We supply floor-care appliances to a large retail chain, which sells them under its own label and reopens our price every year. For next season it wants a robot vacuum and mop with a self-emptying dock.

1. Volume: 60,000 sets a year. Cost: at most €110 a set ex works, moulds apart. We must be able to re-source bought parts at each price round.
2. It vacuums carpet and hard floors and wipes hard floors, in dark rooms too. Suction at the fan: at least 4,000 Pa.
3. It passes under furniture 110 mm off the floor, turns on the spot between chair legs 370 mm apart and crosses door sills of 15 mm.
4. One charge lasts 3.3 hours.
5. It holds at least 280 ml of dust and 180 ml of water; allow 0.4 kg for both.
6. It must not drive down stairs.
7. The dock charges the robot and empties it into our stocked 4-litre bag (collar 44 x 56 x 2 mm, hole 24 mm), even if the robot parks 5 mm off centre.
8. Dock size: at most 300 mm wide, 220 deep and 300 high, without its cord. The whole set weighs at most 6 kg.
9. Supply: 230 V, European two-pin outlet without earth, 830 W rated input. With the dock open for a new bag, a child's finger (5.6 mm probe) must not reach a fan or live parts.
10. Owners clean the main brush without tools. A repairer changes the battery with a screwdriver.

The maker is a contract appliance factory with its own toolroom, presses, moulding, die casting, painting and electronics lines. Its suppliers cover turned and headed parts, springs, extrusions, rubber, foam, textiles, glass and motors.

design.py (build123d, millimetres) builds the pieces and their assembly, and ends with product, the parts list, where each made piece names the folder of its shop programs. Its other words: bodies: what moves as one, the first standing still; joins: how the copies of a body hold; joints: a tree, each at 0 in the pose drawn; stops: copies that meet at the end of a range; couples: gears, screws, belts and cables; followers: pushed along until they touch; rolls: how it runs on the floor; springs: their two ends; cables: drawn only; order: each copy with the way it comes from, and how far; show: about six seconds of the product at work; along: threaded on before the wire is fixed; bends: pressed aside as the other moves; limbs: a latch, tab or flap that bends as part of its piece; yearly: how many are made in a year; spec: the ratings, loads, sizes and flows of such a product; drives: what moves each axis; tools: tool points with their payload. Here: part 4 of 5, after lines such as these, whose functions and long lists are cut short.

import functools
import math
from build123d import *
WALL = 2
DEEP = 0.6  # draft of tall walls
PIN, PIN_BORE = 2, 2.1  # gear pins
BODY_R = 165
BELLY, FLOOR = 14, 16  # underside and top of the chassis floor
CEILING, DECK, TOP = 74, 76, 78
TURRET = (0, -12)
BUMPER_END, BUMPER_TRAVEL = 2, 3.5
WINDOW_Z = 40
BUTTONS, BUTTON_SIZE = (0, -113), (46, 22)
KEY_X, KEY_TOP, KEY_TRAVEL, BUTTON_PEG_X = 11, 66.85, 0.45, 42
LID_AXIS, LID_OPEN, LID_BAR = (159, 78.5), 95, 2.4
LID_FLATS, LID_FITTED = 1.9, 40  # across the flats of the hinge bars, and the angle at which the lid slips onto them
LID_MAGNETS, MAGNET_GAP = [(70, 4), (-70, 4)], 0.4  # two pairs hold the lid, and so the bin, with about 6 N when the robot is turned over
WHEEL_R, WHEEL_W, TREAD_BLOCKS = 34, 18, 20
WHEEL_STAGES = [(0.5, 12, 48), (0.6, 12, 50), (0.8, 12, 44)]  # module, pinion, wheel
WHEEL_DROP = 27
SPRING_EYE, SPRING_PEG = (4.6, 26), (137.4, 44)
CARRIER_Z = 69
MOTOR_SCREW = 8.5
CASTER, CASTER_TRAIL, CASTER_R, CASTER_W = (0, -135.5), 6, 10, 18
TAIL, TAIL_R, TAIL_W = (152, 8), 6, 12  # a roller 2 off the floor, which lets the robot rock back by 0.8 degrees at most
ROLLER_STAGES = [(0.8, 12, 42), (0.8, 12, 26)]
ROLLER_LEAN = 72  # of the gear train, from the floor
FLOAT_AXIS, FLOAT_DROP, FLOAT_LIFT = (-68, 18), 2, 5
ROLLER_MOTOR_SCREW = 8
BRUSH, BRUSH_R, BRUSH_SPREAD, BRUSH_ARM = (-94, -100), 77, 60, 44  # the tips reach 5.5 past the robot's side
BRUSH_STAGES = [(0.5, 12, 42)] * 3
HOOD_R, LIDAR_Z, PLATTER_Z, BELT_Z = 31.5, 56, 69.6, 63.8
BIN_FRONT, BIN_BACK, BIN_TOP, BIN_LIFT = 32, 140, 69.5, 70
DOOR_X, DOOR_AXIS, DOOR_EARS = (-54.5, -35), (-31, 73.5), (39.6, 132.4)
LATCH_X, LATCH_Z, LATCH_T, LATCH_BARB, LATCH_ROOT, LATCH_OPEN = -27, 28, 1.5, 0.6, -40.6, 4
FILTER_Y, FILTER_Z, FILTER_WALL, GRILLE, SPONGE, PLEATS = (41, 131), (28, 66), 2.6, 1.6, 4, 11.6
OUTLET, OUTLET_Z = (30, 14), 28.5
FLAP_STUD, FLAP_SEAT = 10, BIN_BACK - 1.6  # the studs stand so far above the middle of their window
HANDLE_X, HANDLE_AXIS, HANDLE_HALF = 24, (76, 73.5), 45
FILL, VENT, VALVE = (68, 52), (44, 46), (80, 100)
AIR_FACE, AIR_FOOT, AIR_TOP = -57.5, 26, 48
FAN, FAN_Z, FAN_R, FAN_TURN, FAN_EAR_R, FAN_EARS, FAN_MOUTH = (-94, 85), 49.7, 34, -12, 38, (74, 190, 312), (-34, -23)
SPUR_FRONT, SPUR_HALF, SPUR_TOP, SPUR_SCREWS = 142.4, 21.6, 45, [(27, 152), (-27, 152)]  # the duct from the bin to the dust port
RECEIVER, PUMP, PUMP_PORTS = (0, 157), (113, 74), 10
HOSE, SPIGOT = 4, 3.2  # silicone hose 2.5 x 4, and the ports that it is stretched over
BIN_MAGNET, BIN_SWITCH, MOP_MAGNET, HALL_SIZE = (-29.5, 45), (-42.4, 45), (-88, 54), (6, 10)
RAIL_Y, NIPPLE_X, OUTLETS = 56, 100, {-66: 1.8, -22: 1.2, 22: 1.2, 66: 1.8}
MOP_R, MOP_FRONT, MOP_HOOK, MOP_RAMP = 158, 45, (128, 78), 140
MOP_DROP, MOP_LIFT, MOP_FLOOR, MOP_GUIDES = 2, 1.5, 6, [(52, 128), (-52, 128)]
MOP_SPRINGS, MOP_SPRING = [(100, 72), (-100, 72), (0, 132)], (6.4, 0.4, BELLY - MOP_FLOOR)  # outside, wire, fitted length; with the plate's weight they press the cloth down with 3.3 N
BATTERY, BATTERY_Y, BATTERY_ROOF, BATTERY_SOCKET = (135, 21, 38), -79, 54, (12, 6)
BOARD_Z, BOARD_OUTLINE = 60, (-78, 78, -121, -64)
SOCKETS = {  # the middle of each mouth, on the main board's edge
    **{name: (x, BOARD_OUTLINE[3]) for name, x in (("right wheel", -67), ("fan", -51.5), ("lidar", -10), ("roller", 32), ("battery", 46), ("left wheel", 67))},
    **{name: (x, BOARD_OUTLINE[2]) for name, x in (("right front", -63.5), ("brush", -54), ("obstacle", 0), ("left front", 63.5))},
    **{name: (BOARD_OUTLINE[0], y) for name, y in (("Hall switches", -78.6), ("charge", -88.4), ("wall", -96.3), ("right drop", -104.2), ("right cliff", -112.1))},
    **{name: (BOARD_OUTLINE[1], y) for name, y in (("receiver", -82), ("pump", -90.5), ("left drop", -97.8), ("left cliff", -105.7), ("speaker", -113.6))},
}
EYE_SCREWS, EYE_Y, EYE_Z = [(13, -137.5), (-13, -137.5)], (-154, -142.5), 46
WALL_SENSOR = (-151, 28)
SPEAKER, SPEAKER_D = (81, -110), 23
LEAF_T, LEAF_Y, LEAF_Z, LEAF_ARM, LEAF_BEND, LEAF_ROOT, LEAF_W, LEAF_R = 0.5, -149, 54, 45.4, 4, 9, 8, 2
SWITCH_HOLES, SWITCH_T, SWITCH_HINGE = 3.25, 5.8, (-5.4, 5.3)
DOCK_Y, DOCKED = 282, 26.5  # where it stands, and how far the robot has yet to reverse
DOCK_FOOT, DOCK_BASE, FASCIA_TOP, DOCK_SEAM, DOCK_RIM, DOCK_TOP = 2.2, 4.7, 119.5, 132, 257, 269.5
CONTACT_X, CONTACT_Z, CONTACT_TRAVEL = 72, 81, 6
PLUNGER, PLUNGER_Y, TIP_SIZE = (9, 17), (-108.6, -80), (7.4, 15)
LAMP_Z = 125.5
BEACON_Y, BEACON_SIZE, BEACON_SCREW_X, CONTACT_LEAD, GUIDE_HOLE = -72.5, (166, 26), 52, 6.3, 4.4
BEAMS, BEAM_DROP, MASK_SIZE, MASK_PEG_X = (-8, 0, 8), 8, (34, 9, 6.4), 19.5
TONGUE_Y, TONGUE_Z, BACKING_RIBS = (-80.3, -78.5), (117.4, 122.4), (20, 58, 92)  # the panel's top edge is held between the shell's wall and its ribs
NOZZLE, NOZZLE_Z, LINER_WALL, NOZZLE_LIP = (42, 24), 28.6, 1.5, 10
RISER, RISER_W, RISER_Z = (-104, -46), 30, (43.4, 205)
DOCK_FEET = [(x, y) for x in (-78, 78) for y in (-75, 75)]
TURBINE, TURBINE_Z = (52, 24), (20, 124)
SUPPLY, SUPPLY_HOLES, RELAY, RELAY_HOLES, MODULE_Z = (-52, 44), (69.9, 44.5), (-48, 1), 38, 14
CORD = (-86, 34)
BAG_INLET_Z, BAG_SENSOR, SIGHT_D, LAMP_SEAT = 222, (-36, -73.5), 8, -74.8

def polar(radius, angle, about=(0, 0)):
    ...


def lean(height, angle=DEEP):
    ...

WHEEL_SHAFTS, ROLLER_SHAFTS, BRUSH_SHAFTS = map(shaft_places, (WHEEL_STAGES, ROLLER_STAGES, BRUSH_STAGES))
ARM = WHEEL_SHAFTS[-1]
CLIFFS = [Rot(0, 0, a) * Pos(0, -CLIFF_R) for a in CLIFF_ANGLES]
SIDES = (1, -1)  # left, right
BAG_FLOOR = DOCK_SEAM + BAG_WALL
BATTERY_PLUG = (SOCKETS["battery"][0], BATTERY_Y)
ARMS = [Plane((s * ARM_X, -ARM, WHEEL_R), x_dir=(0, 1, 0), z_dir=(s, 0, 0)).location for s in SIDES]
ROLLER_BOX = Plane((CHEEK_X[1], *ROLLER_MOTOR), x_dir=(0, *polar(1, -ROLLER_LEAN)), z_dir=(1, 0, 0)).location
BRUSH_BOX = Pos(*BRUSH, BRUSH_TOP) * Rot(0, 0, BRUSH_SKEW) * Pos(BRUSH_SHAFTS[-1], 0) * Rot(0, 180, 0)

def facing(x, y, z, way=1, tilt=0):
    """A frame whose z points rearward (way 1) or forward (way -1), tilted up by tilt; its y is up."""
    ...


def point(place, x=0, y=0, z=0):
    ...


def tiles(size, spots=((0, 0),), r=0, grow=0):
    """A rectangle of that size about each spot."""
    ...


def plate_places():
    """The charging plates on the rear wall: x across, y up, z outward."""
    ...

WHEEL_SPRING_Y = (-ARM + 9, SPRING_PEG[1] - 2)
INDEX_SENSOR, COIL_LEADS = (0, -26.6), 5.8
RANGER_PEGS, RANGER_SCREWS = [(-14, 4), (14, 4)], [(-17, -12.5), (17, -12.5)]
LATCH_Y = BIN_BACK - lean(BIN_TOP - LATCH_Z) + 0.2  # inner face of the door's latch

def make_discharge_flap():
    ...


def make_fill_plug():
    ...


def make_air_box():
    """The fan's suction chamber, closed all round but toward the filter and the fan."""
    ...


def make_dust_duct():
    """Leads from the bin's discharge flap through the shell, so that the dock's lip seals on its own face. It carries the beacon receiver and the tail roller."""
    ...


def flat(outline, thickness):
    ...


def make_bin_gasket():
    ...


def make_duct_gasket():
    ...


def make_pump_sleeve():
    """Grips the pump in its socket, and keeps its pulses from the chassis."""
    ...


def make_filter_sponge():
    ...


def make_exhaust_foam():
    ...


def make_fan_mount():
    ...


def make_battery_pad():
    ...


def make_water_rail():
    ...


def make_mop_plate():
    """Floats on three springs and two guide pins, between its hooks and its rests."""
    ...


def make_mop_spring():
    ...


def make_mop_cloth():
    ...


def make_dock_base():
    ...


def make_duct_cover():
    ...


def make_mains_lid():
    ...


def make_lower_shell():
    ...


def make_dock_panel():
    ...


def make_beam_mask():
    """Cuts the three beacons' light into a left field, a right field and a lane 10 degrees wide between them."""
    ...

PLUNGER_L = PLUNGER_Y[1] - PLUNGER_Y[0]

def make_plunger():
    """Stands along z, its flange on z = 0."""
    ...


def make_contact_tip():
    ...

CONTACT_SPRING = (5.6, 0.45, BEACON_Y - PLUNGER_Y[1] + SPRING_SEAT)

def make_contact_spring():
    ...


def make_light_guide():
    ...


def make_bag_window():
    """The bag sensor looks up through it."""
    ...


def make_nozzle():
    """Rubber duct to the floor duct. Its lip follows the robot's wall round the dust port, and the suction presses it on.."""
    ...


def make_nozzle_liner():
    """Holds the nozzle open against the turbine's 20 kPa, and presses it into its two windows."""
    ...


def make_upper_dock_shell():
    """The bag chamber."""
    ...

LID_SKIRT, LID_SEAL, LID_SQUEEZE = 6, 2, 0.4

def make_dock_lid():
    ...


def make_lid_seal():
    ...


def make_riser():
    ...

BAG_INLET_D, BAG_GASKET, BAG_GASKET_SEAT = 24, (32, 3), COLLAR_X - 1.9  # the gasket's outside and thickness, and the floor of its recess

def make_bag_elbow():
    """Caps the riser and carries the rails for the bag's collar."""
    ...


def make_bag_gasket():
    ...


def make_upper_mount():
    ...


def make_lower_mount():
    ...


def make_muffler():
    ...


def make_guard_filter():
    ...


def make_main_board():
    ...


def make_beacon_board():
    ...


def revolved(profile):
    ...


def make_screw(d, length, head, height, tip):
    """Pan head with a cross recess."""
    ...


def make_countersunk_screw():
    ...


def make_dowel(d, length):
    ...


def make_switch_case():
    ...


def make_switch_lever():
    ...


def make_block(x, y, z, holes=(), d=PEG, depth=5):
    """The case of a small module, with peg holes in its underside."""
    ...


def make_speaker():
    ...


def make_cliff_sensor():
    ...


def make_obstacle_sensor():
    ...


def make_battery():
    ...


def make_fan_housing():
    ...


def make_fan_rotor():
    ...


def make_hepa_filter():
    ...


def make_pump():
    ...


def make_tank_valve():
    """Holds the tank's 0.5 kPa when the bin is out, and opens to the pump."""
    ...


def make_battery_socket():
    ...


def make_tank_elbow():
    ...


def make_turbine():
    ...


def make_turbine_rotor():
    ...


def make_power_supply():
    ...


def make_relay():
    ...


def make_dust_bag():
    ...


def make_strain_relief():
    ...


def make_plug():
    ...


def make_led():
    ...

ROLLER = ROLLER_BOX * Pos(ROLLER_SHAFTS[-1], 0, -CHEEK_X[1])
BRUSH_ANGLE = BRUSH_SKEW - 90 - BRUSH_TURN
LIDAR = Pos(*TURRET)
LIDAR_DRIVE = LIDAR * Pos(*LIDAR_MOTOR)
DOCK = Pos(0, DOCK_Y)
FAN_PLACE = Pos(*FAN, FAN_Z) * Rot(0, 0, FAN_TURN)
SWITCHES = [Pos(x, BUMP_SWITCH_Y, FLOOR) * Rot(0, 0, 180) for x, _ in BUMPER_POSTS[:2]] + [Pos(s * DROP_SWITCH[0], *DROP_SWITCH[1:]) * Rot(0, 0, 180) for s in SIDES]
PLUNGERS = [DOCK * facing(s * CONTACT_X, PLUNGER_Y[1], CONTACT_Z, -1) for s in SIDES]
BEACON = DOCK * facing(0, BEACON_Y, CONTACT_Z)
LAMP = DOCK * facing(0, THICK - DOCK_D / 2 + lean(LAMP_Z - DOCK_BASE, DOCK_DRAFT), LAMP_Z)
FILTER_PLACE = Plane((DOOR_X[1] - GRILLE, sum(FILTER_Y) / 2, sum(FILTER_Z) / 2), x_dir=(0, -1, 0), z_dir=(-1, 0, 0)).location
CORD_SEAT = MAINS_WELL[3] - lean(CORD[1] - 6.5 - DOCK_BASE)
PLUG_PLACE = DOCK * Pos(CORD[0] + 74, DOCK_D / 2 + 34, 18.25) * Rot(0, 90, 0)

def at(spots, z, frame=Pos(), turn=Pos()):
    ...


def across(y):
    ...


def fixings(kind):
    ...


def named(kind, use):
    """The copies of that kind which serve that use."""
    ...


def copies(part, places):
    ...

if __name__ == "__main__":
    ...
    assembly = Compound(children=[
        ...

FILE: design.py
        facing(0, FLAP_SEAT, OUTLET_Z) * make_discharge_flap(),  # Discharge flap-1
        Pos(*FILL, BIN_TOP + WALL) * make_fill_plug(),  # Fill plug-1
        *copies(make_tank_valve(), [Pos(*VALVE, FLOOR), Pos(*VENT, BIN_TOP)]),  # Tank valve
        FILTER_PLACE * make_filter_sponge(),  # Filter sponge-1
        FILTER_PLACE * Pos(0, 0, SPONGE) * make_hepa_filter(),  # HEPA filter-1
        make_air_box(),  # Air box-1
        Plane.YZ.offset(AIR_FACE).location * make_bin_gasket(),  # Bin gasket-1
        make_dust_duct(),  # Dust duct-1
        facing(0, SPUR_FRONT - lean(FLOOR), 0, -1, DEEP) * make_duct_gasket(),  # Duct gasket-1
        Pos(*FAN, AIR_TOP) * make_fan_mount(),  # Fan mount-1
        FAN_PLACE * make_fan_housing(),  # Fan-1
        FAN_PLACE * make_fan_rotor(),  # Fan rotor-1
        FAN_PLACE * Pos(FAN_MOUTH[0] - 8, FAN_MOUTH[1], AIR_TOP + 10 - FAN_Z) * Plane.YZ.location * make_exhaust_foam(),  # Exhaust foam-1
        Pos(*SPEAKER, FLOOR) * make_speaker(),  # Speaker-1
        Pos(*RECEIVER, SPUR_TOP) * make_block(26, 6, 10, [(-9, 0), (9, 0)]),  # Beacon receiver-1
        Pos(*PUMP, FLOOR) * make_pump(),  # Water pump-1
        Pos(*PUMP, FLOOR) * make_pump_sleeve(),  # Pump sleeve-1
        Pos(*VALVE) * make_tank_elbow(),  # Tank elbow-1
        make_water_rail(),  # Water rail-1
        make_mop_plate(),  # Mop plate-1
        *copies(make_mop_spring(), at(MOP_SPRINGS, MOP_FLOOR)),  # Mop spring
        *copies(flat(tiles((60, 20)), 1), at([(-80, 82), (80, 82), (0, 125)], 3)),  # Hook and loop tape
        make_mop_cloth(),  # Mop cloth-1
        Pos(0, BATTERY_Y, BELLY + BATTERY[2] / 2) * make_battery(),  # Battery-1
        Pos(0, BATTERY_Y, BATTERY_ROOF - 3) * make_battery_pad(),  # Battery pad-1
        Pos(*BATTERY_PLUG) * make_battery_socket(),  # Battery socket-1
        Pos(0, 0, BOARD_Z) * make_main_board(),  # Main board-1
        *copies(make_cliff_sensor(), [place * Pos(0, 0, FLOOR) for place in CLIFFS]),  # Cliff sensor
        make_obstacle_sensor(),  # Obstacle sensor-1
        Pos(*WALL_SENSOR, FLOOR) * make_block(9, 16, 12, across(5)),  # Wall sensor-1
        *copies(make_block(*HALL_SIZE, 4), at([BIN_SWITCH, MOP_MAGNET], FLOOR)),  # Hall switch
        *copies(make_dowel(5, 3), [Pos(*BIN_MAGNET, FLOOR), Pos(*MOP_MAGNET, BELLY - MOP_LIFT - 3), *at(LID_MAGNETS, DECK - 3), *at(LID_MAGNETS, DECK - 6 - MAGNET_GAP)]),  # Magnet
        *copies(make_switch_case(), SWITCHES),  # Switch
        *copies(make_switch_lever(), [place * Pos(0, 0, 1.3) for place in SWITCHES]),  # Switch lever
        DOCK * make_dock_base(),  # Dock base-1
        DOCK * make_duct_cover(),  # Duct cover-1
        DOCK * make_mains_lid(),  # Mains lid-1
        *copies(revolved([(0, -DOCK_FOOT), (3.35, -DOCK_FOOT), (4, 0), (0, 0)]), at(DOCK_FEET, DOCK_FOOT, DOCK)),  # Dock foot
        DOCK * make_lower_shell(),  # Dock lower shell-1
        DOCK * make_dock_panel(),  # Dock panel-1
        DOCK * make_upper_dock_shell(),  # Dock upper shell-1
        DOCK * make_dock_lid(),  # Dock lid-1
        DOCK * Pos(0, 0, DOCK_RIM - LID_SKIRT - LID_SEAL) * make_lid_seal(),  # Lid seal-1
        *copies(make_plunger(), PLUNGERS),  # Plunger
        *copies(make_contact_tip(), [place * Pos(0, 0, PLUNGER_L) * Rot(0, 0, 90) for place in PLUNGERS]),  # Contact tip
        *copies(make_contact_spring(), [place * Pos(0, 0, PLUNGER_Y[1] - BEACON_Y) for place in PLUNGERS]),  # Contact spring
        BEACON * make_beacon_board(),  # Beacon board-1
        DOCK * facing(0, BEACON_Y, CONTACT_Z - BEAM_DROP, -1) * make_beam_mask(),  # Beam mask-1
        LAMP * make_light_guide(),  # Light guide-1
        DOCK * facing(0, LAMP_SEAT + 1, LAMP_Z, -1) * make_led(),  # Indicator-1
        DOCK * facing(0, 0, 0, -1) * make_nozzle(),  # Nozzle-1
        DOCK * facing(0, 0, NOZZLE_Z, -1) * make_nozzle_liner(),  # Nozzle liner-1
        DOCK * Pos(*RISER) * make_riser(),  # Riser-1
        DOCK * Pos(*RISER) * make_bag_elbow(),  # Bag elbow-1
        DOCK * Pos(RISER[0] + BAG_GASKET_SEAT, RISER[1], BAG_INLET_Z) * Rot(0, 90, 0) * make_bag_gasket(),  # Bag gasket-1
        DOCK * make_dust_bag(),  # Dust bag-1
        DOCK * facing(BAG_SENSOR[0], TONGUE_Y[1], LAMP_Z) * make_block(12, 6, 10, [(-3.5, 0), (3.5, 0)]),  # Bag sensor-1
        DOCK * Pos(*BAG_SENSOR, DOCK_SEAM) * make_bag_window(),  # Bag window-1
        DOCK * Pos(*TURBINE, BAG_FLOOR) * make_guard_filter(),  # Guard filter-1
        DOCK * Pos(*TURBINE) * make_turbine(),  # Turbine-1
        DOCK * Pos(*TURBINE) * make_turbine_rotor(),  # Turbine rotor-1
        DOCK * Pos(*TURBINE) * make_upper_mount(),  # Upper mount-1
        DOCK * Pos(*TURBINE) * make_lower_mount(),  # Lower mount-1
        DOCK * Pos(*TURBINE, 64) * make_muffler(),  # Muffler-1
        DOCK * Pos(*SUPPLY, MODULE_Z) * make_power_supply(),  # Power supply-1
        DOCK * Pos(*RELAY, MODULE_Z) * make_relay(),  # Relay-1
        DOCK * facing(CORD[0], CORD_SEAT, CORD[1]) * make_strain_relief(),  # Strain relief-1
        PLUG_PLACE * make_plug(),  # Mains plug-1
        *copies(make_screw(2.9, 9.5, 5.5, 2.4, 2.3), fixings("Screw")),  # Screw
        *copies(make_screw(2.9, 13, 5.5, 2.4, 2.3), fixings("Long screw")),  # Long screw
        *copies(make_screw(2.2, 9.5, 4.2, 1.8, 1.8), fixings("Small screw")),  # Small screw
        *copies(make_screw(2.2, 6.5, 4.2, 1.8, 1.8), fixings("Short screw")),  # Short screw
        *copies(make_countersunk_screw(), fixings("Countersunk screw")),  # Countersunk screw
        *copies(make_screw(2.5, 5, 5, 2.1, 0.3), fixings("Motor screw")),  # Motor screw
        *copies(make_screw(2, 4, 4, 1.6, 0.3), fixings("Flat motor screw")),  # Flat motor screw
        *copies(make_screw(2, 6, 4, 1.6, 0.3), fixings("Ranger screw")),  # Ranger screw
        *copies(make_dowel(PIN, 14), fixings("Gear pin")),  # Gear pin
        *copies(make_dowel(PIN, 12), fixings("Hinge pin")),  # Hinge pin
    ])


# ---------------------------------------------------------------- product

WHITE, GREY, DARK, BLACK = "#f4f4f4 plastic", "#c9cbcd plastic", "#3a3b3d plastic", "#0d0d0e plastic"
NATURAL, RUBBER = "#ece7d8 plastic", "#2b2b2c rubber"
ACETAL = "acetal (POM)"
UP, DOWN, FRONT, REAR, LEFT, RIGHT = [0, 0, 1], [0, 0, -1], [0, -1, 0], [0, 1, 0], [1, 0, 0], [-1, 0, 0]

MADE = {
    ("ABS", WHITE): ["Upper shell", "Front panel", "Lid", "Turret cap", "Bumper", "Bumper strip", "Dust duct", "Dock upper shell", "Dock lid"],
    ("ABS", "#dedede plastic"): ["Button"],
    ("PC-ABS V0", DARK): ["Chassis", "Bottom cover"],
    ("ABS V0", WHITE): ["Dock base", "Dock lower shell", "Mains lid"],
    ("ABS", GREY): ["Left wheel arm", "Right wheel arm", "Left wheel carrier", "Right wheel carrier", "Arm cover", "Roller housing", "Roller gear case", "Roller gear cover", "Brush gear case",
                    "Air box", "Water rail", "Bin handle", "Riser", "Bag elbow", "Nozzle liner"],
    ("ABS", DARK): ["Wheel", "Roller guard", "Roller tube", "Roller drive end", "Roller idle end", "Bearing cap", "Lidar base", "Lidar platter", "Mop plate"],
    ("ABS", BLACK): ["Plunger", "Beam mask"],
    ("ABS", "clear"): ["Bin", "Bin lid", "Bin door", "Duct cover", "Bag window"],
    ("PC", BLACK): ["Window", "Lidar hood"],
    ("PC V0", BLACK): ["Dock panel"],
    ("acrylic", "#77797c plastic"): ["Light guide"],
    (ACETAL, NATURAL): ["First gear", "Axle gear", "Roller middle gear", "Brush gear", "Brush gear cover", "Lidar pulley"],
    (ACETAL, BLACK): ["Caster fork"],
    ("PA6", NATURAL): ["Motor pinion", "Second gear", "Roller pinion", "Roller drive gear", "Brush drive gear"],
    ("PA6", BLACK): ["Caster roller", "Tail roller"],
    ("TPE", RUBBER): ["Tyre"],
    ("TPU", RUBBER): ["Brush hub"],
    ("TPU", "#e2622b rubber"): ["Roller blades"],
    ("rubber EPDM", RUBBER): ["Floor lip", "Fan mount", "Nozzle", "Lid seal", "Upper mount", "Lower mount", "Boot", "Pump sleeve"],
    ("silicone", "#8d9094 rubber"): ["Inlet flap", "Discharge flap", "Fill plug"],
    ("foam", "#303030 foam"): ["Bin gasket", "Duct gasket", "Bag gasket", "Door seal", "Filter sponge", "Exhaust foam", "Battery pad", "Muffler", "Guard filter"],
    ("felt", "#8a8a8a felt"): ["Felt washer"],
    ("fabric", "#7d8083 fabric"): ["Mop cloth"],
    ("cold-heading steel C10C", "zinc steel"): ["Axle"],
    ("spring steel", "steel"): ["Wheel spring"],
    ("stainless steel 304", "stainless steel"): ["Contact spring", "Mop spring"],
    ("stainless spring steel 301", "stainless steel"): ["Leaf spring"],
    ("phosphor bronze", "nickel"): ["Charging plate", "Contact tip"],
    ("FR4", "green"): ["Main board", "Beacon board"],
}
PIECES = {name: {"folder": name.lower().replace(" ", "_"), "material": material, "finish": finish} for (material, finish), names in MADE.items() for name in names}
PIECES["Leaf spring"]["flexible"] = True


def bought(name, material, finish, grams, **more):
    return {"bought": name, "material": material, "finish": finish, "grams": grams, **more}


def motor(piece, name, grams, rotor_grams, screw_at, thread, pitch):
    threads = [{"male": False, "d": thread, "pitch": pitch, "from": [0, s * screw_at, 0], "to": [0, s * screw_at, -3.8]} for s in SIDES]
    return {piece: bought(name, "steel", "zinc steel", grams, threads=threads), f"{piece} rotor": bought(name, "steel", "steel", rotor_grams)}


BLOWER = "brushless blower motor 14.4 V 45 W, 30000 rpm, 5000 Pa, 60 mm impeller, with driver and two ball bearings"
TURBINE_UNIT = "through-flow vacuum motor 230 V 800 W, 33000 rpm, 20 kPa, class II, with thermal cut-out and thermal fuse"
MICROSWITCH = "D2F-type hinge lever snap switch, 12.8 x 5.8, 0.1 A"
PIECES |= {
    **motor("Wheel motor", "RK-370 carbon-brush DC motor, 12 V, 6000 rpm, with knurled shaft and Hall encoder", 38, 17, MOTOR_SCREW, 2.5, 0.45),
    **motor("Roller motor", "RS-385 carbon-brush DC motor, 12 V, 9500 rpm, with knurled shaft", 52, 24, ROLLER_MOTOR_SCREW, 2.5, 0.45),
    **motor("Brush motor", "RF-500TB DC motor, 12 V, 5600 rpm, 10 mN m at stall, with knurled shaft", 31, 14, MOTOR_SCREW, 2, 0.4),
    **motor("Flat motor", "RF-300 flat DC motor, 12 V, 7000 rpm, with knurled shaft", 16, 6, MOTOR_SCREW, 2, 0.4),
    **{f"{name} bearing {ring} ring": {"bought": f"BEARING {size}"} for name, size in (("Drive", 688), ("Idle", 684), ("Lidar", 6804)) for ring in ("inner", "outer")},
    "Axle bush": bought("sintered bronze bush 5 x 9 x 5", "sintered bronze", "bronze", 1.5),
    "Tip bush": bought("sintered bronze bush 4 x 8 x 5", "sintered bronze", "bronze", 1.3),
    "Brush bush": bought("sintered bronze bush 6 x 10 x 6", "sintered bronze", "bronze", 2),
    "Bristle row": bought("nylon bristle strip, 24 tufts", "nylon bristles", "#202020 plastic", 2),
    "Tuft": bought("nylon bristle bundle, 40 long", "nylon bristles", "#3a3a3a plastic", 0.4),
    "Lidar belt": bought("lidar O-belt, 2 mm cord, 195 round", "rubber", RUBBER, 0.8),  # drawn as fitted, stretched by 8%
    "Sending coil": bought("potted induction coil 16 x 9 with driver, 5 V 1.5 W", "copper", "copper", 6),
    "Receiving coil": bought("potted induction coil 16 x 2 with rectifier, 5 V 1.5 W", "copper", "copper", 2),
    "Laser ranger": bought("laser triangulation ranging module, class 1, 8 m, 5 V 1 W, with a socket for its data emitter", "PC", "#16222e plastic", 24,
                           threads=[{"male": False, "d": 2, "pitch": 0.4, "from": [*spot, PLATTER_Z + WALL], "to": [*spot, PLATTER_Z + WALL + 5]} for spot in RANGER_SCREWS]),
    "Index sensor": bought("slotted optical interrupter, 3 mm gap", "PC", BLACK, 0.3),
    "Data emitter": bought("infrared emitting diode, 3 mm, 940 nm", "epoxy", "clear", 0.15),

    "Photodiode": bought("PIN photodiode, 3 mm, 940 nm, with daylight filter", "epoxy", BLACK, 0.15),
    "HEPA filter": bought("pleated HEPA filter 90 x 38 x 12 with pull tab", "paper", "#fafafa paper", 13),
    "Fan": bought(BLOWER, "PBT-GF30", DARK, 85),
    "Fan rotor": bought(BLOWER, "PBT-GF30", GREY, 38),
    "Speaker": bought("mylar voice speaker, 23 across, 8 ohm, 1 W", "steel", "zinc steel", 4),
    "Beacon receiver": bought("twin infrared receiver module, 38 kHz, 3.3 V", "ABS", BLACK, 3),
    "Water pump": bought("micro diaphragm water pump 12 V 1.5 W with check valve", "ABS", NATURAL, 32),
    "Tank elbow": bought("hose elbow for 2.5 x 4 hose", "ABS", NATURAL, 0.8),
    "Tank valve": bought("silicone cross-slit valve for an 8 mm hole, opens at 3 kPa", "silicone", "#8d9094 rubber", 0.3),
    "Hook and loop tape": bought("hook and loop tape 60 x 20, self-adhesive hook side", "nylon fabric", "#555555 fabric", 0.8),
    "Battery": bought("lithium-ion battery pack 14.4 V 3200 mAh, four 18650 cells, with protection board, thermistor and three contact pads", "PVC", "#1d6fd1 plastic", 210),
    "Battery socket": bought("three-pole spring-pin battery connector, pitch 4, 9 A", "PBT", BLACK, 1),
    "Cliff sensor": bought("infrared cliff sensor module in a clear housing, 3.3 V", "PC", "clear", 3),
    "Obstacle sensor": bought("infrared obstacle sensor module, three channels, 3.3 V", "PC", BLACK, 12),
    "Wall sensor": bought("infrared wall sensor module, 3.3 V", "ABS", BLACK, 3),
    "Hall switch": bought("potted Hall switch module 10 x 6 x 4, 3.3 V, omnipolar, 1.5 mT", "PC", BLACK, 0.4),
    "Magnet": {"bought": "MAGNET 5x3"},
    "Bag sensor": bought("reflective infrared sensor module 12 x 10 x 6, 5 V", "ABS", BLACK, 1),
    "Switch": bought(MICROSWITCH, "pbt", "black plastic", 0.5),
    "Switch lever": bought(MICROSWITCH, "stainless steel 301", "stainless steel", 0.07),
    "Dock foot": {"bought": "FOOT 8x2.2"},
    "Indicator": {"bought": "LED 3"},
    "Dust bag": bought("dust bag 4 L with self-closing collar", "nonwoven fabric", "#f0efe8 fabric", 35),
    "Turbine": bought(TURBINE_UNIT, "steel", "zinc steel", 620),
    "Turbine rotor": bought(TURBINE_UNIT, "steel", "copper", 300),
    "Power supply": bought("open frame power supply 230 V to 24 V, 1.25 A, 30 W", "FR4", "green", 85),
    "Relay": bought("relay module 230 V 10 A, coil 24 V, with 6.3 A mains fuse", "FR4", "#1d4fa1 plastic", 18),
    "Strain relief": bought("strain relief bushing, hole 10 x 9, round cord 6, panel 2.5", "pa6", "black plastic", 1),
    "Mains plug": bought("European contour plug CEE 7/17, 16 A, on 1.5 m of cord 2 x 0.75 mm2", "PVC", "white plastic", 110),
    "Screw": {"bought": "TAPPING 2.9x9.5"},
    "Long screw": {"bought": "TAPPING 2.9x13"},
    "Small screw": {"bought": "TAPPING 2.2x9.5"},
    "Short screw": {"bought": "TAPPING 2.2x6.5"},
    "Countersunk screw": bought("countersunk tapping screw ISO 7050 2.9 x 9.5", "steel", "zinc steel", 0.45, threads=[{"male": True, "d": 2.9, "pitch": -1.1, "from": [0, 0, -1.7], "to": [0, 0, -9.5]}]),
    "Motor screw": {"bought": "ISO7045 M2.5x5"},  # the three kinds of machine screw go in with thread locker
    "Flat motor screw": {"bought": "ISO7045 M2x4"},
    "Ranger screw": {"bought": "ISO7045 M2x6"},
    "Gear pin": {"bought": "ISO2338 2x14"},
    "Hinge pin": bought("half-length grooved pin ISO 8745 2 x 12", "steel", "steel", 0.3),
    "Float pin": bought("centre-grooved pin ISO 8742 3 x 12", "steel", "steel", 0.7),
    "Caster axle": bought("axle pin 3 x 24, knurled over 2.5 of the end that goes in last", "steel", "steel", 1.3),
    "Tail pin": bought("axle pin 2 x 18, knurled over 2.5 of the end that goes in last", "steel", "steel", 0.45),
    "Caster stem": bought("half-length grooved pin ISO 8745 4 x 22", "steel", "steel", 2.2),
}

BODIES, JOINS, JOINTS, COUPLES, DRIVES, STOPS, FOLLOWERS, SPRINGS, ORDER = {"chassis": ["Chassis-1"]}, [], [], [], [], [], [], [], []


def one(*names):
    return [name if name[-1].isdigit() else f"{name}-1" for name in names]


def every(name, count):
    return [f"{name}-{k + 1}" for k in range(count)]


def joint(name, on, pieces, where, axis, kind="hinge", **more):
    BODIES[name] = one(*pieces)
    JOINTS.append({"name": name, "type": kind, "on": on, "moves": name, "at": list(where), "axis": axis, **more})


def join(how, host, *guests):
    JOINS.extend([*one(guest, host), how] for guest in guests)


def stop(name, value, *pair):
    STOPS.append({"joint": name, "at": value, "between": one(*pair)})


def train(names, gears, stages):
    """Couples the shafts of a gear train, named from its motor to its output."""
    for k, (_, small, large) in reversed(list(enumerate(stages))):
        COUPLES.append({"follows": names[k], "drive": names[k + 1], "ratio": -large / small, "between": one(gears[k], gears[k + 1])})


def drive(name, stator, rotor, rated, peak, rpm):
    DRIVES.append({"joint": name, "by": one(stator, rotor), "rated": rated, "peak": peak, "speed": 6 * rpm})


def put(names, way=None, travel=30, **more):
    return {"put": one(*names) if isinstance(names, list) else one(names), **({"from": way, "travel": travel} if way else {}), **more}


def group(name, *steps):
    ORDER.append({"group": name, "steps": list(steps)})
    return f"@{name}"


def fit(name, way, travel):
    return {"put": [name], "from": way, "travel": travel}


def switch(name, k, pressed_by):
    joint(name, "chassis", [f"Switch lever-{k}"], point(SWITCHES[k - 1], *SWITCH_HINGE, SWITCH_T / 2), DOWN, range=[0, 10.5])
    FOLLOWERS.append({"joint": name, "between": one(f"Switch lever-{k}", pressed_by), "toward": -1})


# Drive wheels
WHEEL_MODULES = []
for n, side, s in ((1, "left", 1), (2, "right", -1)):
    frame, out, inward = ARMS[n - 1], [s, 0, 0], [-s, 0, 0]
    arm, carrier = f"{side.title()} wheel arm", f"{side.title()} wheel carrier"
    cover, can, rotor, pin, first, second, last, axle, wheel, tyre = (f"{name}-{n}" for name in (
        "Arm cover", "Wheel motor", "Wheel motor rotor", "Motor pinion", "First gear", "Second gear", "Axle gear", "Axle", "Wheel", "Tyre"))
    bushes = [f"Axle bush-{n}", f"Tip bush-{n}"]
    pins, screws, motor_screws = (named(kind, f"{side} arm") for kind in ("Gear pin", "Small screw", "Motor screw"))
    joint(f"{side} arm", "chassis", [arm, cover, can, *bushes, *pins, *screws, *motor_screws], point(frame), RIGHT, range=[0, WHEEL_DROP], lifted=True)
    names = [f"{side} {name}" for name in ("motor", "first gear", "second gear", "wheel")]
    for name, pieces, x in zip(names, ([rotor, pin], [first], [second], [axle, last, wheel, tyre]), WHEEL_SHAFTS):
        joint(name, f"{side} arm", pieces, point(frame, x, 0, 6), LEFT)
    train(names, [pin, first, second, last], WHEEL_STAGES)
    drive(names[-1], can, rotor, 0.2, 0.8, 80)
    stop(f"{side} arm", 0, arm, carrier)
    stop(f"{side} arm", WHEEL_DROP, arm, carrier)
    switch(f"{side} drop switch", n + 2, arm)
    SPRINGS.append({"copy": f"Wheel spring-{n}", "from": [f"{side} arm", [s * SPRING_PEG[0], WHEEL_SPRING_Y[0], WHEEL_R + SPRING_EYE[1]]],
                    "to": ["chassis", [s * SPRING_PEG[0], WHEEL_SPRING_Y[1], WHEEL_R + SPRING_EYE[1]]]})
    join("press", arm, bushes[0], *pins)
    join("press", cover, bushes[1])
    join("press", rotor, pin)
    join("press", axle, wheel, last)
    join("overmould", wheel, tyre)
    join("press", carrier, f"Switch-{n + 2}")
    wheel_set = group(f"{side} wheel", put(wheel), put(tyre, inward, 25), put(axle, inward, 40))
    cover_set = group(f"{side} cover", put(cover), put(bushes[1], inward, 10))
    WHEEL_MODULES.append((
        group(f"{side} arm", put(arm), put(bushes[0], out, 20), put(pins, out, 20), put([can, rotor], inward, 45), put(motor_screws, out, 20), put(pin, out, 15), put(first, out, 15),
              fit(wheel_set, inward, 45), put(last, out, 15), put(second, out, 15), fit(cover_set, out, 10), put(screws, out, 15)),
        group(f"{side} carrier", put(carrier), put([f"Switch-{n + 2}", f"Switch lever-{n + 2}"], DOWN, 30))))

# Caster
joint("caster", "chassis", ["Caster fork", "Caster stem", "Caster axle"], (*CASTER, 30), UP)
joint("caster roller", "caster", ["Caster roller"], (0, CASTER[1] - CASTER_TRAIL, CASTER_R), LEFT)
join("press", "Caster fork", "Caster stem", "Caster axle")
CASTER_SET = group("caster", put("Caster fork"), put("Caster stem", UP, 10), put("Caster roller", DOWN, 20), put("Caster axle", LEFT, 32))

# Roller
pins, screws, feet, motor_screws = (named(kind, "roller gearbox") for kind in ("Gear pin", "Small screw", "Short screw", "Motor screw"))
joint("roller float", "chassis", ["Roller housing", "Roller guard", "Floor lip", "Roller gear case", "Roller gear cover", "Roller motor", "Drive bearing outer ring", "Idle bearing outer ring",
                                  "Bearing cap", *every("Float pin", 2), *pins, *screws, *feet, *motor_screws], (0, *FLOAT_AXIS), LEFT, range=[-FLOAT_DROP, FLOAT_LIFT],
      holds_by="load", lifted=True)  # its weight keeps lip and blades on the floor; carpets and sills lift it
joint("roller motor", "roller float", ["Roller motor rotor", "Roller pinion"], point(ROLLER_BOX), LEFT)
joint("roller gear", "roller float", ["Roller middle gear"], point(ROLLER_BOX, ROLLER_SHAFTS[1], 0, 6), LEFT)
joint("roller", "roller float", ["Roller tube", "Roller blades", "Roller drive end", "Roller idle end", "Felt washer", "Roller drive gear", "Drive bearing inner ring", "Idle bearing inner ring",
                                 *every("Bristle row", 2)], point(ROLLER), LEFT)
train(["roller motor", "roller gear", "roller"], ["Roller pinion", "Roller middle gear", "Roller drive gear"], ROLLER_STAGES)
drive("roller", "Roller motor", "Roller motor rotor", 0.05, 0.28, 1050)
stop("roller float", -FLOAT_DROP, "Roller housing", "Bottom cover")
stop("roller float", FLOAT_LIFT, "Roller guard", "Chassis")
join("press", "Roller housing", *every("Float pin", 2))
join("glue", "Chassis", "Boot")  # by its flange; its collar is stretched over the floating spout, and its folds take the travel
join("snap", "Roller housing", "Roller guard")
join("glue", "Roller guard", "Floor lip")
join("press", "Roller gear case", "Drive bearing outer ring", *pins)
join("press", "Roller drive gear", "Drive bearing inner ring")
join("press", "Roller motor rotor", "Roller pinion")
join("glue", "Roller tube", "Roller drive end", "Roller idle end")
join("overmould", "Roller tube", "Roller blades")
join("glue", "Roller blades", *every("Bristle row", 2))
join("glue", "Roller drive end", "Felt washer")
join("press", "Roller idle end", "Idle bearing inner ring")
join("press", "Bearing cap", "Idle bearing outer ring")
ROLLER_SET = group(
    "roller", put("Roller tube"), put("Roller blades", LEFT, 155),
    *(put(row, [0, *polar(1, 90 + 180 * k - ROLLER_LEAN)], 20) for k, row in enumerate(every("Bristle row", 2))),
    put("Roller drive end", LEFT, 12), put("Felt washer", LEFT, 5), put("Roller idle end", RIGHT, 12),
    put(["Idle bearing inner ring", "Idle bearing outer ring"], RIGHT, 8), put("Bearing cap", RIGHT, 8))
ROLLER_DRIVE = group(
    "roller gearbox", put("Roller gear case"), put(["Drive bearing inner ring", "Drive bearing outer ring"], LEFT, 20), put(pins, LEFT, 20), put(["Roller motor", "Roller motor rotor"], RIGHT, 20),
    put(motor_screws, LEFT, 20), put("Roller drive gear", LEFT, 30), put("Roller pinion", LEFT, 10), put("Roller middle gear", LEFT, 15), put("Roller gear cover", LEFT, 10), put(screws, LEFT, 15))
GUARD_SET = group("guard", put("Roller guard"), put("Floor lip", FRONT, 10))
ROLLER_MODULE = group(
    "roller module", put("Roller housing"), put("Float pin-1", LEFT, 15), put("Float pin-2", RIGHT, 15), fit(ROLLER_SET, DOWN, 35), fit(ROLLER_DRIVE, LEFT, 50), put(feet, LEFT, 20), fit(GUARD_SET, DOWN, 20))

# Side brush
pins, motor_screws = named("Gear pin", "brush gearbox"), named("Flat motor screw", "brush gearbox")
names = ["brush motor", "brush first gear", "brush second gear", "side brush"]
for name, pieces, x in zip(names, (["Brush motor rotor", "Motor pinion-3"], ["Brush gear-1"], ["Brush gear-2"],
                                   ["Brush drive gear", "Brush hub", *every("Tuft", 2), *named("Small screw", "side brush")]), BRUSH_SHAFTS):
    joint(name, "chassis", pieces, point(BRUSH_BOX, x, 0, 8), UP)
train(names, ["Motor pinion-3", "Brush gear-1", "Brush gear-2", "Brush drive gear"], BRUSH_STAGES)
drive("side brush", "Brush motor", "Brush motor rotor", 0.03, 0.12, 140)
join("press", "Brush gear case", "Brush bush", *pins)
join("press", "Brush motor rotor", "Motor pinion-3")
join("overmould", "Tuft-1", "Brush hub")
join("overmould", "Tuft-2", "Brush hub")
BRUSH_LID = group("brush motor", put("Brush gear cover"), put(["Brush motor", "Brush motor rotor"], UP, 12), put(motor_screws, DOWN, 10), put("Motor pinion-3", DOWN, 10))
BRUSH_MODULE = group("brush gearbox", put("Brush gear case"), put("Brush bush", DOWN, 10), put(pins, UP, 20), put("Brush drive gear", UP, 28), put("Brush gear-2", UP, 15), put("Brush gear-1", UP, 15),
                     fit(BRUSH_LID, UP, 12))
BRUSH_SET = group("side brush", put("Brush hub"), *(put(f"Tuft-{k + 1}", [*polar(1, s * BRUSH_SPREAD / 2 + BRUSH_ANGLE), 0], 12) for k, s in enumerate(SIDES)))

# Lidar
joint("lidar", "chassis", ["Lidar platter", "Lidar hood", "Laser ranger", "Data emitter", "Receiving coil", "Lidar bearing outer ring", *every("Ranger screw", 2)], point(LIDAR, z=BELT_Z), UP)
joint("lidar motor", "chassis", ["Flat motor rotor", "Lidar pulley"], point(LIDAR_DRIVE, z=BELT_Z), UP)
COUPLES.append({"follows": "lidar motor", "drive": "lidar", "between": one("Lidar pulley", "Lidar platter"), "belt": "Lidar belt-1"})
drive("lidar", "Flat motor", "Flat motor rotor", 0.004, 0.015, 300)
join("glue", "Lidar base", "Lidar bearing inner ring", "Index sensor", "Sending coil", "Photodiode")
join("glue", "Lidar platter", "Lidar bearing outer ring", "Receiving coil", "Data emitter", "Lidar hood")
join("press", "Flat motor rotor", "Lidar pulley")
LIDAR_MODULE = group(
    "lidar", put("Lidar base"), put(["Flat motor", "Flat motor rotor"], DOWN, 12), put(named("Flat motor screw", "lidar"), UP, 10), put("Lidar pulley", UP, 10), put("Sending coil", UP, 12),
    put(["Index sensor", "Photodiode"], DOWN, 10), put(["Lidar bearing inner ring", "Lidar bearing outer ring"], UP, 10),
    fit(group("lidar head", put("Lidar platter"), put("Receiving coil", DOWN, 12), put("Data emitter", UP, 10), put("Laser ranger", UP, 10), put(every("Ranger screw", 2), DOWN, 18), put("Lidar hood", UP, 25)), UP, 12),
    put("Lidar belt", in_place="wound"))  # the endless belt is stretched over the head into its grooves

# Fan and air box
joint("fan", "chassis", ["Fan rotor"], point(FAN_PLACE, z=18), DOWN)
drive("fan", "Fan", "Fan rotor", 0.012, 0.02, 30000)
join("glue", "Air box", "Bin gasket", "Fan mount", "Exhaust foam")
AIR_MODULE = group("air box", put("Air box"), put("Bin gasket", LEFT, 10), put("Fan mount", UP, 15), put(["Fan", "Fan rotor"], UP, 25), put(named("Screw", "fan"), UP, 20),
                   put("Exhaust foam", UP, 30))

# Dust duct and tail roller
joint("tail roller", "chassis", ["Tail roller"], (0, *TAIL), LEFT)
join("glue", "Dust duct", "Duct gasket")
join("press", "Dust duct", "Beacon receiver", "Tail pin")
DUCT_SET = group("dust duct", put("Dust duct"), put("Duct gasket", FRONT, 10), put("Beacon receiver", UP, 10), put("Tail roller", DOWN, 15), put("Tail pin", LEFT, 45))

# Bumper
# A knock on one side also skews the bumper by 0.7 degrees, so that the switch on that side closes first
joint("bumper", "chassis", ["Bumper", "Window", "Bumper strip", *named("Small screw", "bumper")], (0, -BODY_R, WINDOW_Z), REAR, "slide", range=[0, BUMPER_TRAVEL])
stop("bumper", 0, "Bumper strip", "Chassis")
stop("bumper", BUMPER_TRAVEL, "Bumper", "Chassis")
switch("left bump switch", 1, "Bumper")
switch("right bump switch", 2, "Bumper")
LEAF_TIP = polar(LEAF_ARM, -LEAF_BEND, (LEAF_ROOT, LEAF_Y - LEAF_T / 2))
SPRINGS.append({"copy": "Leaf spring-1", "from": ["chassis", [0, LEAF_Y, 61.5]], "to": ["bumper", [*LEAF_TIP, 61.5]]})
join("weld", "Bumper", "Window")  # this and the other two welds are ultrasonic; their energy directors are drawn melted down
BUMPER_SET = group("bumper", put("Bumper"), put("Window", path=[[0, 3.4, 0], [0, 0, -45]]))

# Upper shell and lid
joint("lid", "chassis", ["Lid", "Magnet-3", "Magnet-4"], (0, *LID_AXIS), RIGHT, range=[0, LID_OPEN], holds_by="hand")  # its magnets keep it shut, and its weight open past centre
stop("lid", 0, "Lid", "Upper shell")
stop("lid", LID_OPEN, "Lid", "Upper shell")
join("glue", "Upper shell", *every("Button", 2), *every("Charging plate", 2), "Magnet-5", "Magnet-6")
join("glue", "Lid", "Magnet-3", "Magnet-4")
join("snap", "Upper shell", "Front panel")
KEY_ROOT = BUTTON_PEG_X - 12
KEYS = [{"name": name, "of": f"Button-{n}", "box": [[0, -BUTTON_SIZE[1], KEY_TOP - 1], [KEY_ROOT, BUTTON_SIZE[1], TOP + 1]], "at": [s * KEY_ROOT, BUTTONS[1], CEILING - 1.4],
         "axis": [0, -s, 0], "range": [0, round(math.degrees(KEY_TRAVEL / (KEY_ROOT - KEY_X)), 1)]} for n, s, name in ((1, 1, "home key"), (2, -1, "power key"))]
SHELL_SET = group(
    "upper shell", put("Upper shell"), put("Turret cap", DOWN, 35), put(named("Countersunk screw", "turret"), UP, 15), put(every("Button", 2), DOWN, 15), put(["Magnet-5", "Magnet-6"], UP, 10),
    *(put(f"Charging plate-{k + 1}", list(Plane(place).z_dir), 10) for k, place in enumerate(plate_places())))
LID_SET = group("lid", put("Lid"), put(["Magnet-3", "Magnet-4"], DOWN, 5))

# Bin and tank
HANDLE_PINS, DOOR_PINS = named("Hinge pin", "handle"), named("Hinge pin", "door")
joint("bin", "chassis", ["Bin", "Bin lid", "Inlet flap", "Discharge flap", "Fill plug", *every("Tank valve", 2), "Magnet-1", *HANDLE_PINS, *DOOR_PINS], (0, sum(FILTER_Y) / 2, FLOOR), UP, "slide",
      range=[0, BIN_LIFT], comes_out=True, holds_by="hand", after={"lid": LID_OPEN})  # it stands in its well between gaskets and boot, under the shut lid
joint("bin handle", "bin", ["Bin handle"], (HANDLE_X, *HANDLE_AXIS), LEFT, range=[0, 90], holds_by="hand", after={"lid": LID_OPEN})
joint("bin door", "bin", ["Bin door", "Door seal", "Filter sponge", "HEPA filter"], (DOOR_AXIS[0], sum(FILTER_Y) / 2, DOOR_AXIS[1]), REAR, range=[0, 90], holds_by="hand",
      after={"lid": LID_OPEN, "bin": BIN_LIFT, "door latch": LATCH_OPEN})
LATCH = {"name": "door latch", "of": "Bin door-1", "box": [[LATCH_ROOT + 0.2, LATCH_Y - 0.3, LATCH_Z - 7], [LATCH_X + 4, LATCH_Y + 2, LATCH_Z + 7]],
         "at": [LATCH_ROOT, LATCH_Y + LATCH_T / 2, LATCH_Z], "axis": UP, "range": [0, LATCH_OPEN]}
stop("bin", 0, "Bin", "Chassis")
stop("bin handle", 0, "Bin handle", "Bin lid")
stop("bin handle", 90, "Bin handle", "Bin lid")
stop("bin door", 90, "Bin door", "Bin lid")
join("weld", "Bin", "Bin lid")
join("snap", "Bin", "Inlet flap", "Discharge flap", "Tank valve-1")
join("snap", "Bin lid", "Tank valve-2")  # lets air into the tank, and no water out when the bin is tipped
join("glue", "Bin", "Magnet-1")
join("press", "Bin lid", "Fill plug")  # a bung that pulls out by its tab
join("press", "Bin lid", *HANDLE_PINS, *DOOR_PINS)
join("glue", "Bin door", "Door seal")
join("press", "Bin door", "HEPA filter")  # a push fit of its soft frame: it pulls out by its tab
DOOR_SET = group("bin door", put("Bin door"), put("Door seal", LEFT, 20), put("Filter sponge", RIGHT, 25), put("HEPA filter", RIGHT, 20))
BIN_SET = group(
    "bin", put("Bin"), put("Magnet-1", DOWN, 5), put("Inlet flap", path=[[0, 6, 0], [0, 0, 50]]), put("Discharge flap", REAR, 10), put("Tank valve-1", UP, 60), put("Bin lid", UP, 10),
    put(["Fill plug", "Tank valve-2"], UP, 10), fit(DOOR_SET, RIGHT, 20), *(put(pin, [0, -s, 0], 15) for s, pin in zip(SIDES, DOOR_PINS)),
    put("Bin handle", UP, 10), *(put(pin, [s, 0, 0], 15) for s, pin in zip(SIDES, HANDLE_PINS)))

# Mop, and what sits in the chassis
TAPES = every("Hook and loop tape", 3)
joint("mop", "chassis", ["Mop plate", "Mop cloth", "Magnet-2", *TAPES], (0, MOP_HOOK[1], BELLY), UP, "slide", range=[-MOP_DROP, MOP_LIFT], holds_by="load", lifted=True)  # the floor holds it up against its springs
MOP_HOOKS = [{"name": f"{side} mop hook", "of": "Mop plate-1", "box": [[x - 2, MOP_HOOK[1] - 4.6, MOP_FLOOR + 0.2], [x + 2, MOP_HOOK[1] + 4.6, FLOOR + MOP_DROP + 4]],
              "at": [x, MOP_HOOK[1], MOP_FLOOR], "axis": [0, -s, 0], "range": [0, 4.5]} for side, s, x in (("left", 1, MOP_HOOK[0] - 0.7), ("right", -1, 0.7 - MOP_HOOK[0]))]
STOPS.append({"joint": "mop", "at": -MOP_DROP, "between": ["left mop hook", "Chassis-1"]})
stop("mop", MOP_LIFT, "Mop plate", "Chassis")
SPRINGS += [{"copy": f"Mop spring-{k + 1}", "from": ["mop", [*spot, MOP_FLOOR]], "to": ["chassis", [*spot, BELLY]]} for k, spot in enumerate(MOP_SPRINGS)]
join("glue", "Mop plate", "Magnet-2", *TAPES)
join("sew", "Mop cloth", *TAPES)
join("weld", "Chassis", "Water rail")
join("glue", "Chassis", "Tank elbow", "Battery socket", "Battery pad", "Speaker")
join("press", "Chassis", *every("Cliff sensor", 4), "Wall sensor", *every("Switch", 2), *every("Hall switch", 2), "Pump sleeve")
join("press", "Pump sleeve", "Water pump")
MOP_SET = group("mop", put("Mop plate"), put("Magnet-2", UP, 5), put(TAPES, DOWN, 5), put("Mop cloth", DOWN, 5))

# Dock: nothing joins it to the robot, which drives away from it and steers back by the beacons
joint("dock", "chassis", [
    "Dock base", "Duct cover", "Dock lower shell", "Dock panel", "Dock upper shell", "Beacon board", "Light guide", "Indicator", "Nozzle", "Riser", "Bag elbow", "Bag sensor", "Guard filter", "Turbine",
    "Mains lid", "Beam mask", "Nozzle liner", "Bag window", "Bag gasket", *named("Screw", "mains lid"),
    "Upper mount", "Lower mount", "Muffler", "Power supply", "Relay", "Strain relief", "Mains plug", *every("Dock foot", 4), *every("Contact spring", 2), *named("Screw", "dock modules"),
    *named("Long screw", "dock shells"), *named("Small screw", "dock panel"), *named("Short screw", "beacon board"), *named("Countersunk screw", "duct cover")],
    (0, DOCK_Y, 0), REAR, "slide", range=[0, 600], loose=True)
joint("dock lid", "dock", ["Dock lid", "Lid seal"], (0, DOCK_Y, DOCK_RIM), UP, "slide", range=[0, 160], loose=True)
joint("dust bag", "dock", ["Dust bag"], point(DOCK, *RISER, BAG_INLET_Z), UP, "slide", range=[0, 125], comes_out=True, holds_by="hand", after={"dock lid": 160})  # its collar stands in the rails
stop("dust bag", 0, "Dust bag", "Bag elbow")
joint("turbine", "dock", ["Turbine rotor"], point(DOCK, *TURBINE, 60), DOWN)
drive("turbine", "Turbine", "Turbine rotor", 0.13, 0.3, 33000)
for n, side in ((1, "left"), (2, "right")):
    name, frame = f"{side} contact", PLUNGERS[n - 1]
    joint(name, "dock", [f"Plunger-{n}", f"Contact tip-{n}"], point(frame), REAR, "slide", range=[0, CONTACT_TRAVEL])
    stop(name, 0, f"Plunger-{n}", "Dock panel")
    stop(name, CONTACT_TRAVEL, f"Plunger-{n}", "Beacon board")
    foot = PLUNGER_Y[1] - BEACON_Y
    SPRINGS.append({"copy": f"Contact spring-{n}", "from": ["dock", point(frame, z=foot)], "to": [name, point(frame, z=foot + CONTACT_SPRING[2])]})
    join("glue", f"Plunger-{n}", f"Contact tip-{n}")
join("glue", "Dock base", *every("Dock foot", 4))
join("glue", "Riser", "Dock upper shell", "Bag elbow")  # its foot only stands in its socket, so four screws free the whole chamber
join("glue", "Bag elbow", "Bag gasket")
join("press", "Dock base", "Lower mount", "Muffler")
join("press", "Dock panel", "Nozzle")
join("press", "Nozzle", "Nozzle liner")
join("glue", "Dock lower shell", "Light guide")
join("glue", "Dock panel", "Indicator")
join("press", "Dock panel", "Bag sensor")
join("press", "Beacon board", "Beam mask")
join("snap", "Dock base", "Strain relief")
join("press", "Dock upper shell", "Guard filter")
join("glue", "Dock upper shell", "Bag window")
join("glue", "Dock lid", "Lid seal")
BEACON_SET = group("beacon board", put("Beacon board"), put("Beam mask", FRONT, 10))
PANEL_SET = group("dock panel", put("Dock panel"), put(every("Plunger", 2), REAR, 35), put(every("Contact tip", 2), FRONT, 10), put(every("Contact spring", 2), REAR, 40), fit(BEACON_SET, REAR, 30),
                  put(named("Short screw", "beacon board"), REAR, 15), put(["Indicator", "Bag sensor"], REAR, 15))
LOWER_SET = group("dock lower shell", put("Dock lower shell"), put("Light guide", REAR, 10))
CHAMBER_SET = group("bag chamber", put("Dock upper shell"), put("Bag window", DOWN, 10), put("Riser", DOWN, 80), put("Bag elbow", UP, 70), put("Bag gasket", LEFT, 15))
DOCK_LID_SET = group("dock lid", put("Dock lid"), put("Lid seal", DOWN, 5))
DOCK_SET = group(  # every lead is joined before the mains lid goes on; no lead reaches the shells
    "dock", put("Dock base"), put(["Duct cover", *every("Dock foot", 4)], DOWN, 10), put(named("Countersunk screw", "duct cover"), DOWN, 15), put(["Power supply", "Relay"], UP, 130),
    put(named("Screw", "dock modules"), UP, 130), put("Strain relief", REAR, 15), put("Mains plug", REAR, 10), put("Lower mount", UP, 130), put("Muffler", UP, 70),
    put(["Turbine", "Turbine rotor"], UP, 115), put("Upper mount", UP, 20), fit(PANEL_SET, UP, 130), put(named("Small screw", "dock panel"), DOWN, 15), put("Nozzle", FRONT, 30), put("Nozzle liner", FRONT, 35),
    put("Mains lid", UP, 85), put(named("Screw", "mains lid"), UP, 90), fit(LOWER_SET, UP, 210), fit(CHAMBER_SET, UP, 100), put(named("Long screw", "dock shells"), UP, 140),
    put("Guard filter", UP, 130), put("Dust bag", UP, 130), fit(DOCK_LID_SET, UP, 20))

ORDER += [
    put("Chassis"), put("Water rail", DOWN, 10), put([*every("Cliff sensor", 4), *every("Hall switch", 2), "Wall sensor", "Speaker", "Tank elbow", "Pump sleeve"], UP, 70), put("Water pump", UP, 70),
    *(put([f"Switch-{n}", f"Switch lever-{n}"], UP, 65) for n in (1, 2)),
    put("Obstacle sensor", UP, 45), put(named("Screw", "obstacle sensor"), UP, 40), put("Leaf spring", UP, 25), put(named("Short screw", "leaf spring"), UP, 30),
    fit(BRUSH_MODULE, UP, 70), put(named("Screw", "brush gearbox"), UP, 55), fit(AIR_MODULE, UP, 65), put(named("Screw", "air box"), UP, 40),
    fit(DUCT_SET, UP, 75), put(named("Countersunk screw", "dust duct"), DOWN, 15),
    *(fit(arm, UP, 80) for arm, _ in WHEEL_MODULES), put(every("Wheel spring", 2), UP, 25), *(fit(carrier, UP, 45) for _, carrier in WHEEL_MODULES), put(named("Countersunk screw", "carriers"), UP, 15),
    fit(ROLLER_MODULE, DOWN, 75), put(["Battery pad", "Battery socket"], DOWN, 50), put("Battery", DOWN, 45), fit(CASTER_SET, DOWN, 35), put("Bottom cover", DOWN, 20), put(named("Countersunk screw", "bottom cover"), DOWN, 15),
    put("Boot", path=[[0, 8, 0], [0, 0, 55]]), fit(LIDAR_MODULE, UP, 40), put(named("Screw", "lidar"), UP, 45), put("Main board", UP, 25), put(named("Short screw", "main board"), UP, 25),
    fit(BUMPER_SET, UP, 65), put("Bumper strip", DOWN, 15), put(named("Small screw", "bumper"), DOWN, 15), fit(BIN_SET, UP, 65),
    fit(SHELL_SET, UP, 90), put(named("Countersunk screw", "shell front"), UP, 15), put(named("Screw", "shell rear"), DOWN, 70), put("Front panel", UP, 35),
    fit(LID_SET, [0, *polar(1, 180 - LID_FITTED)], 30) | {"turn": {"at": [0, *LID_AXIS], "axis": RIGHT, "angle": LID_FITTED}},
    fit(BRUSH_SET, DOWN, 15), put(named("Small screw", "side brush"), DOWN, 15), put(every("Mop spring", 3), DOWN, 15), fit(MOP_SET, DOWN, 25), fit(DOCK_SET, REAR, 50),
]

# Rails
#   230 V 3.6 A: plug, relay module's fuse, then the 24 V supply, and through the relay's contact the turbine.
#   24 V 1.25 A: supply to beacon board; it switches the contacts and the relay's coil, and makes 5 V for its controller, beacons, indicator and bag sensor.
#     Idle contacts carry 4.6 V through 4k7; the robot's 4k7 halves that, and only then are the 24 V switched on.
#   14.4 V, 7 A peak: battery, by its sprung socket, an 8 A fuse and a main switch that the power key or the dock turns on and the controller holds.
#     A charger chip charges it from the plates at 0.7 A to 16.6 V, from flat too, without the controller. Wheels: a bridge each, 1.5 A peak.
#     Roller (held to 3.8 A) and side brush (0.25 A): a low-side FET, a shunt that the controller reads and a resettable fuse each.
#     Lidar motor and pump, 0.5 A: a low-side FET each. Fan 3.2 A: its own driver, with a speed line.
#   5 V 1.5 A: step-down converter, fed by the battery or the plates, for the speaker's amplifier and, through a switch, the lidar's coil and ranger.
#   3.3 V 0.6 A: regulator, for controller, radio, gyro, encoders, index, cliff, wall and obstacle sensors, Hall switches and beacon receiver.
# Drop, bump and cliff inputs stop the drives; there is no emergency stop button. The dock is class II, and has no earth.
# No wire crosses to the lidar's head: its power passes between the coils.
# Each wire has a contact of its own, and plugs that are alike have one pin-out. Wires are drawn to the mouths of their sockets, without their plugs
CABLES = []
PAIR, SENSOR = "red black", "red black white"
MOUTH, ROOF = BOARD_Z + 4, CARRIER_Z + 3.5  # heights of the sockets, and of the lanes over the wheel carriers


def lead(d, colours, corners, body="chassis", ends_on=None, frame=Pos()):
    """A wire of each colour, side by side, from pin 1 of a JST or PicoBlade socket on. They run straight from corner to corner, with a bend of 3.2 diameters at each."""
    spots, colours = [Vector(point(frame, *corner)) for corner in corners], colours.split()
    legs, half = [b - a for a, b in zip(spots, spots[1:])], d * (len(colours) - 1) / 2
    side = Vector(UP if abs(legs[0].normalized().Z) < 0.9 else REAR).cross(legs[0]).normalized()
    stations = [(spots[0], legs[0], side)]
    for k, (before, after) in enumerate(zip(legs, legs[1:])):
        room = min(before.length * (0.96 if k == 0 else 0.495), after.length * (0.96 if k == len(legs) - 2 else 0.495))
        angle = before.get_angle(after)
        reach = min((3.2 * d + half) * math.tan(math.radians(angle / 2)), room)
        stations.append((spots[k + 1] - before.normalized() * reach, before, side))
        side = side.rotate(Axis((0, 0, 0), before.cross(after)), angle)
        stations.append((spots[k + 1] + after.normalized() * reach, after, side))
    stations.append((spots[-1], legs[-1], side))
    for k, colour in enumerate(colours):
        through = [[body, [round(v, 2) for v in spot + side * (k * d - half)], [round(v, 3) for v in way.normalized()]] for spot, way, side in stations]
        through[-1][0] = ends_on or body
        CABLES.append({"d": d, "finish": f"{colour} rubber", "through": through})


def plugged(socket, out, aside=0):
    """The first two corners of a lead that leaves a socket of the main board."""
    x, y = SOCKETS[socket]
    if x in BOARD_OUTLINE[:2]:
        return [(x, y + aside, MOUTH), (x + math.copysign(out, x), y + aside, MOUTH)]
    return [(x + aside, y, MOUTH), (x + aside, y + (out if y == BOARD_OUTLINE[3] else -out), MOUTH)]


def over_carrier(socket, lane, aside=0):
    """From a socket at the board's side up into a lane on that side's wheel carrier."""
    x, y = SOCKETS[socket]
    return [*plugged(socket, 7, aside), (math.copysign(97, x), min(y + aside + 5, -87), ROOF), (lane, -62, ROOF)]


# The Micro-Fit sockets of battery, roller and fan count their pins from the other side
lead(1.7, "red white black", [*plugged("battery", 17), *((BATTERY_PLUG[0], y, z) for y, z in ((-47, 49.4), (-59, 49.4), (-62, 57.2), (BATTERY_Y + BATTERY_SOCKET[1] / 2, 57.2)))])
lead(1.3, "black red", [*plugged("roller", 35.8), (42.1, -28.2, 61.8)], ends_on="roller float")
lead(0.8, f"{SENSOR} grey blue", [*plugged("obstacle", 8), (-20, -134, MOUTH), (-20, -134, 41), (-20, EYE_Y[1], 41)])
lead(1, PAIR, [*plugged("lidar", 10, -4.4), (-14.4, -54, 42), (-31.7, -56.1, 42)])
lead(0.7, SENSOR, [*plugged("lidar", 10, -1.3), (-11.3, -54, 50.5), (0, -38.6, 50.5), (0, -38.6, LIDAR_Z - 1)])
lead(0.7, PAIR, [*plugged("lidar", 10, 1.9), (-8.1, -54, 52.5), (6, -42, 52.5), (COIL_LEADS, TURRET[1], 52.5), (COIL_LEADS, TURRET[1], LIDAR_Z + WALL)])
lead(0.5, PAIR, [(8, 0, PLATTER_Z - 1.6), (COIL_LEADS + 4, 0, PLATTER_Z - 1.6), (COIL_LEADS + 4, 0, PLATTER_Z + WALL)], "lidar", frame=LIDAR)
for s, side, colour in zip(SIDES, ("left", "right"), ("black", "red")):
    lead(0.7, colour, [*plugged("lidar", 10, 4.4 + s * 0.6), (-5.6 + s * 0.6, -54, 48), (s * 1.25, -34, 48), (s * 1.25, -25, 52.4), (s * 1.25, TURRET[1] - 0.25, 52.4)])
    x, y, z = point(BRUSH_BOX, -s * 32 / 3, -0.25, -21)
    lead(1, colour, [*plugged("brush", 7, s), (SOCKETS["brush"][0] + s, -128, z + 1), (x, y - 6, z), (x, y, z)])
    lead(0.9, f"orange brown {SENSOR}", [*plugged(f"{side} wheel", 8), (s * 69, -ARM, 42.8), (s * 88.7, -ARM, 42.8)], ends_on=f"{side} arm")
    front, flank = (point(CLIFFS[k + (s < 0)])[:2] for k in (0, 2))
    lead(0.7, SENSOR, [*plugged(f"{side} front", 8, -1.3), (s * 58, -130, 44), (s * 36, -130, 38), (*front, 38), (*front, FLOOR + 11)])
    lead(0.7, "white black", [*plugged(f"{side} front", 7, 1.9), (s * 54, -128.6, 48), (s * 39.9, -126, 42), (s * 39.9, -124.6, 34), (s * 39.9, -124.6, 19.2)])
    lead(0.7, SENSOR, [*plugged(f"{side} cliff", 6), (s * 92, -104, 48), (s * 116, -95, 42), (*flank, 38), (*flank, FLOOR + 11)])
    lead(0.7, "white black", [*over_carrier(f"{side} drop", s * 105), (s * 105, -30.5, ROOF), (s * 105, -30.5, 63), (s * 107.9, -32, 57.2)])
# The two leads of the charging plates share one plug, and are long enough to be plugged with the shell held 90 above its place
lead(1.4, "black", [*over_carrier("charge", -120.2, -1), (-120.2, 95, ROOF), (-77, 137.4, 70), (-72, 143, 69), (-67.3, 145.3, 63.8)])
lead(1.4, "red", [*over_carrier("charge", -118.6, 1), (-118.6, 94, ROOF), (-78, 138.6, 66), (-58, 142, 59), (-30, 150, 59), (30, 150, 59), (57, 145, 62), (67.2, 145, 63.6)])
lead(0.6, f"{SENSOR} grey", [*over_carrier("receiver", 112), (112, 30, ROOF), (126, 55, ROOF), (126, 84, ROOF), (102, 117, 68), (78, 137, 56), (40, 150, 50), (24, RECEIVER[1], 50), (13, RECEIVER[1], 50)])
lead(1, PAIR, [*over_carrier("pump", 116), (116, 30, ROOF), (130, 55, ROOF), (130, PUMP[1], ROOF), (130, PUMP[1], 33), (PUMP[0] + 9, PUMP[1], 33)])

lead(1.2, "blue white black red", [*plugged("fan", 34), (-84, -8, 65), (FAN[0], 10, 69.2), (FAN[0], FAN[1] - 21, 69.2)])
lead(0.8, PAIR, [*plugged("speaker", 12), (SPEAKER[0] + 9, SOCKETS["speaker"][1], FLOOR + 3)])
lead(0.6, SENSOR, [*over_carrier("wall", -123), (-123, -6, ROOF), (-149, WALL_SENSOR[1], ROOF), (-151, WALL_SENSOR[1], FLOOR + 12)])
lead(0.6, SENSOR, [*plugged("Hall switches", 5, 1.9), (-83, -48, MOUTH), (-89, -40, 52), (-89, 20, 48), (-51, 24, 30), (-51, 34, 22.6), (-51, BIN_SWITCH[1], 22.6), (*BIN_SWITCH, 22.6), (*BIN_SWITCH, FLOOR + 4)])
lead(0.6, SENSOR, [*plugged("Hall switches", 7.4, -1.9), (-85.4, -48, MOUTH), (-92, -40, 52), (-92, 20, 48), (MOP_MAGNET[0], MOP_MAGNET[1] - 3, 30), (MOP_MAGNET[0], MOP_MAGNET[1] - 3, FLOOR + 4)])
# Hoses: tank to pump, pump to water rail. Each is pushed 6 over its ports, and drawn only to their tips
INTAKE, DELIVERY, HOSE_TOP = PUMP[0] - PUMP_PORTS / 2, PUMP[0] + PUMP_PORTS / 2, 71.4
lead(HOSE, "white", [(VALVE[0] + 11, VALVE[1], 13.4), (INTAKE, VALVE[1], 13.4), (INTAKE, VALVE[1], HOSE_TOP), (INTAKE, PUMP[1], HOSE_TOP), (INTAKE, PUMP[1], FLOOR + 42)])
lead(HOSE, "white", [(DELIVERY, PUMP[1], FLOOR + 42), (DELIVERY, PUMP[1], HOSE_TOP), (NIPPLE_X, RAIL_Y, HOSE_TOP), (NIPPLE_X, RAIL_Y, FLOOR + 8)])

# Dock: the cord and its cores, then the low-voltage leads. The cord is 1.5 m long, and drawn cut short
IN_DOCK = {"body": "dock", "frame": DOCK}
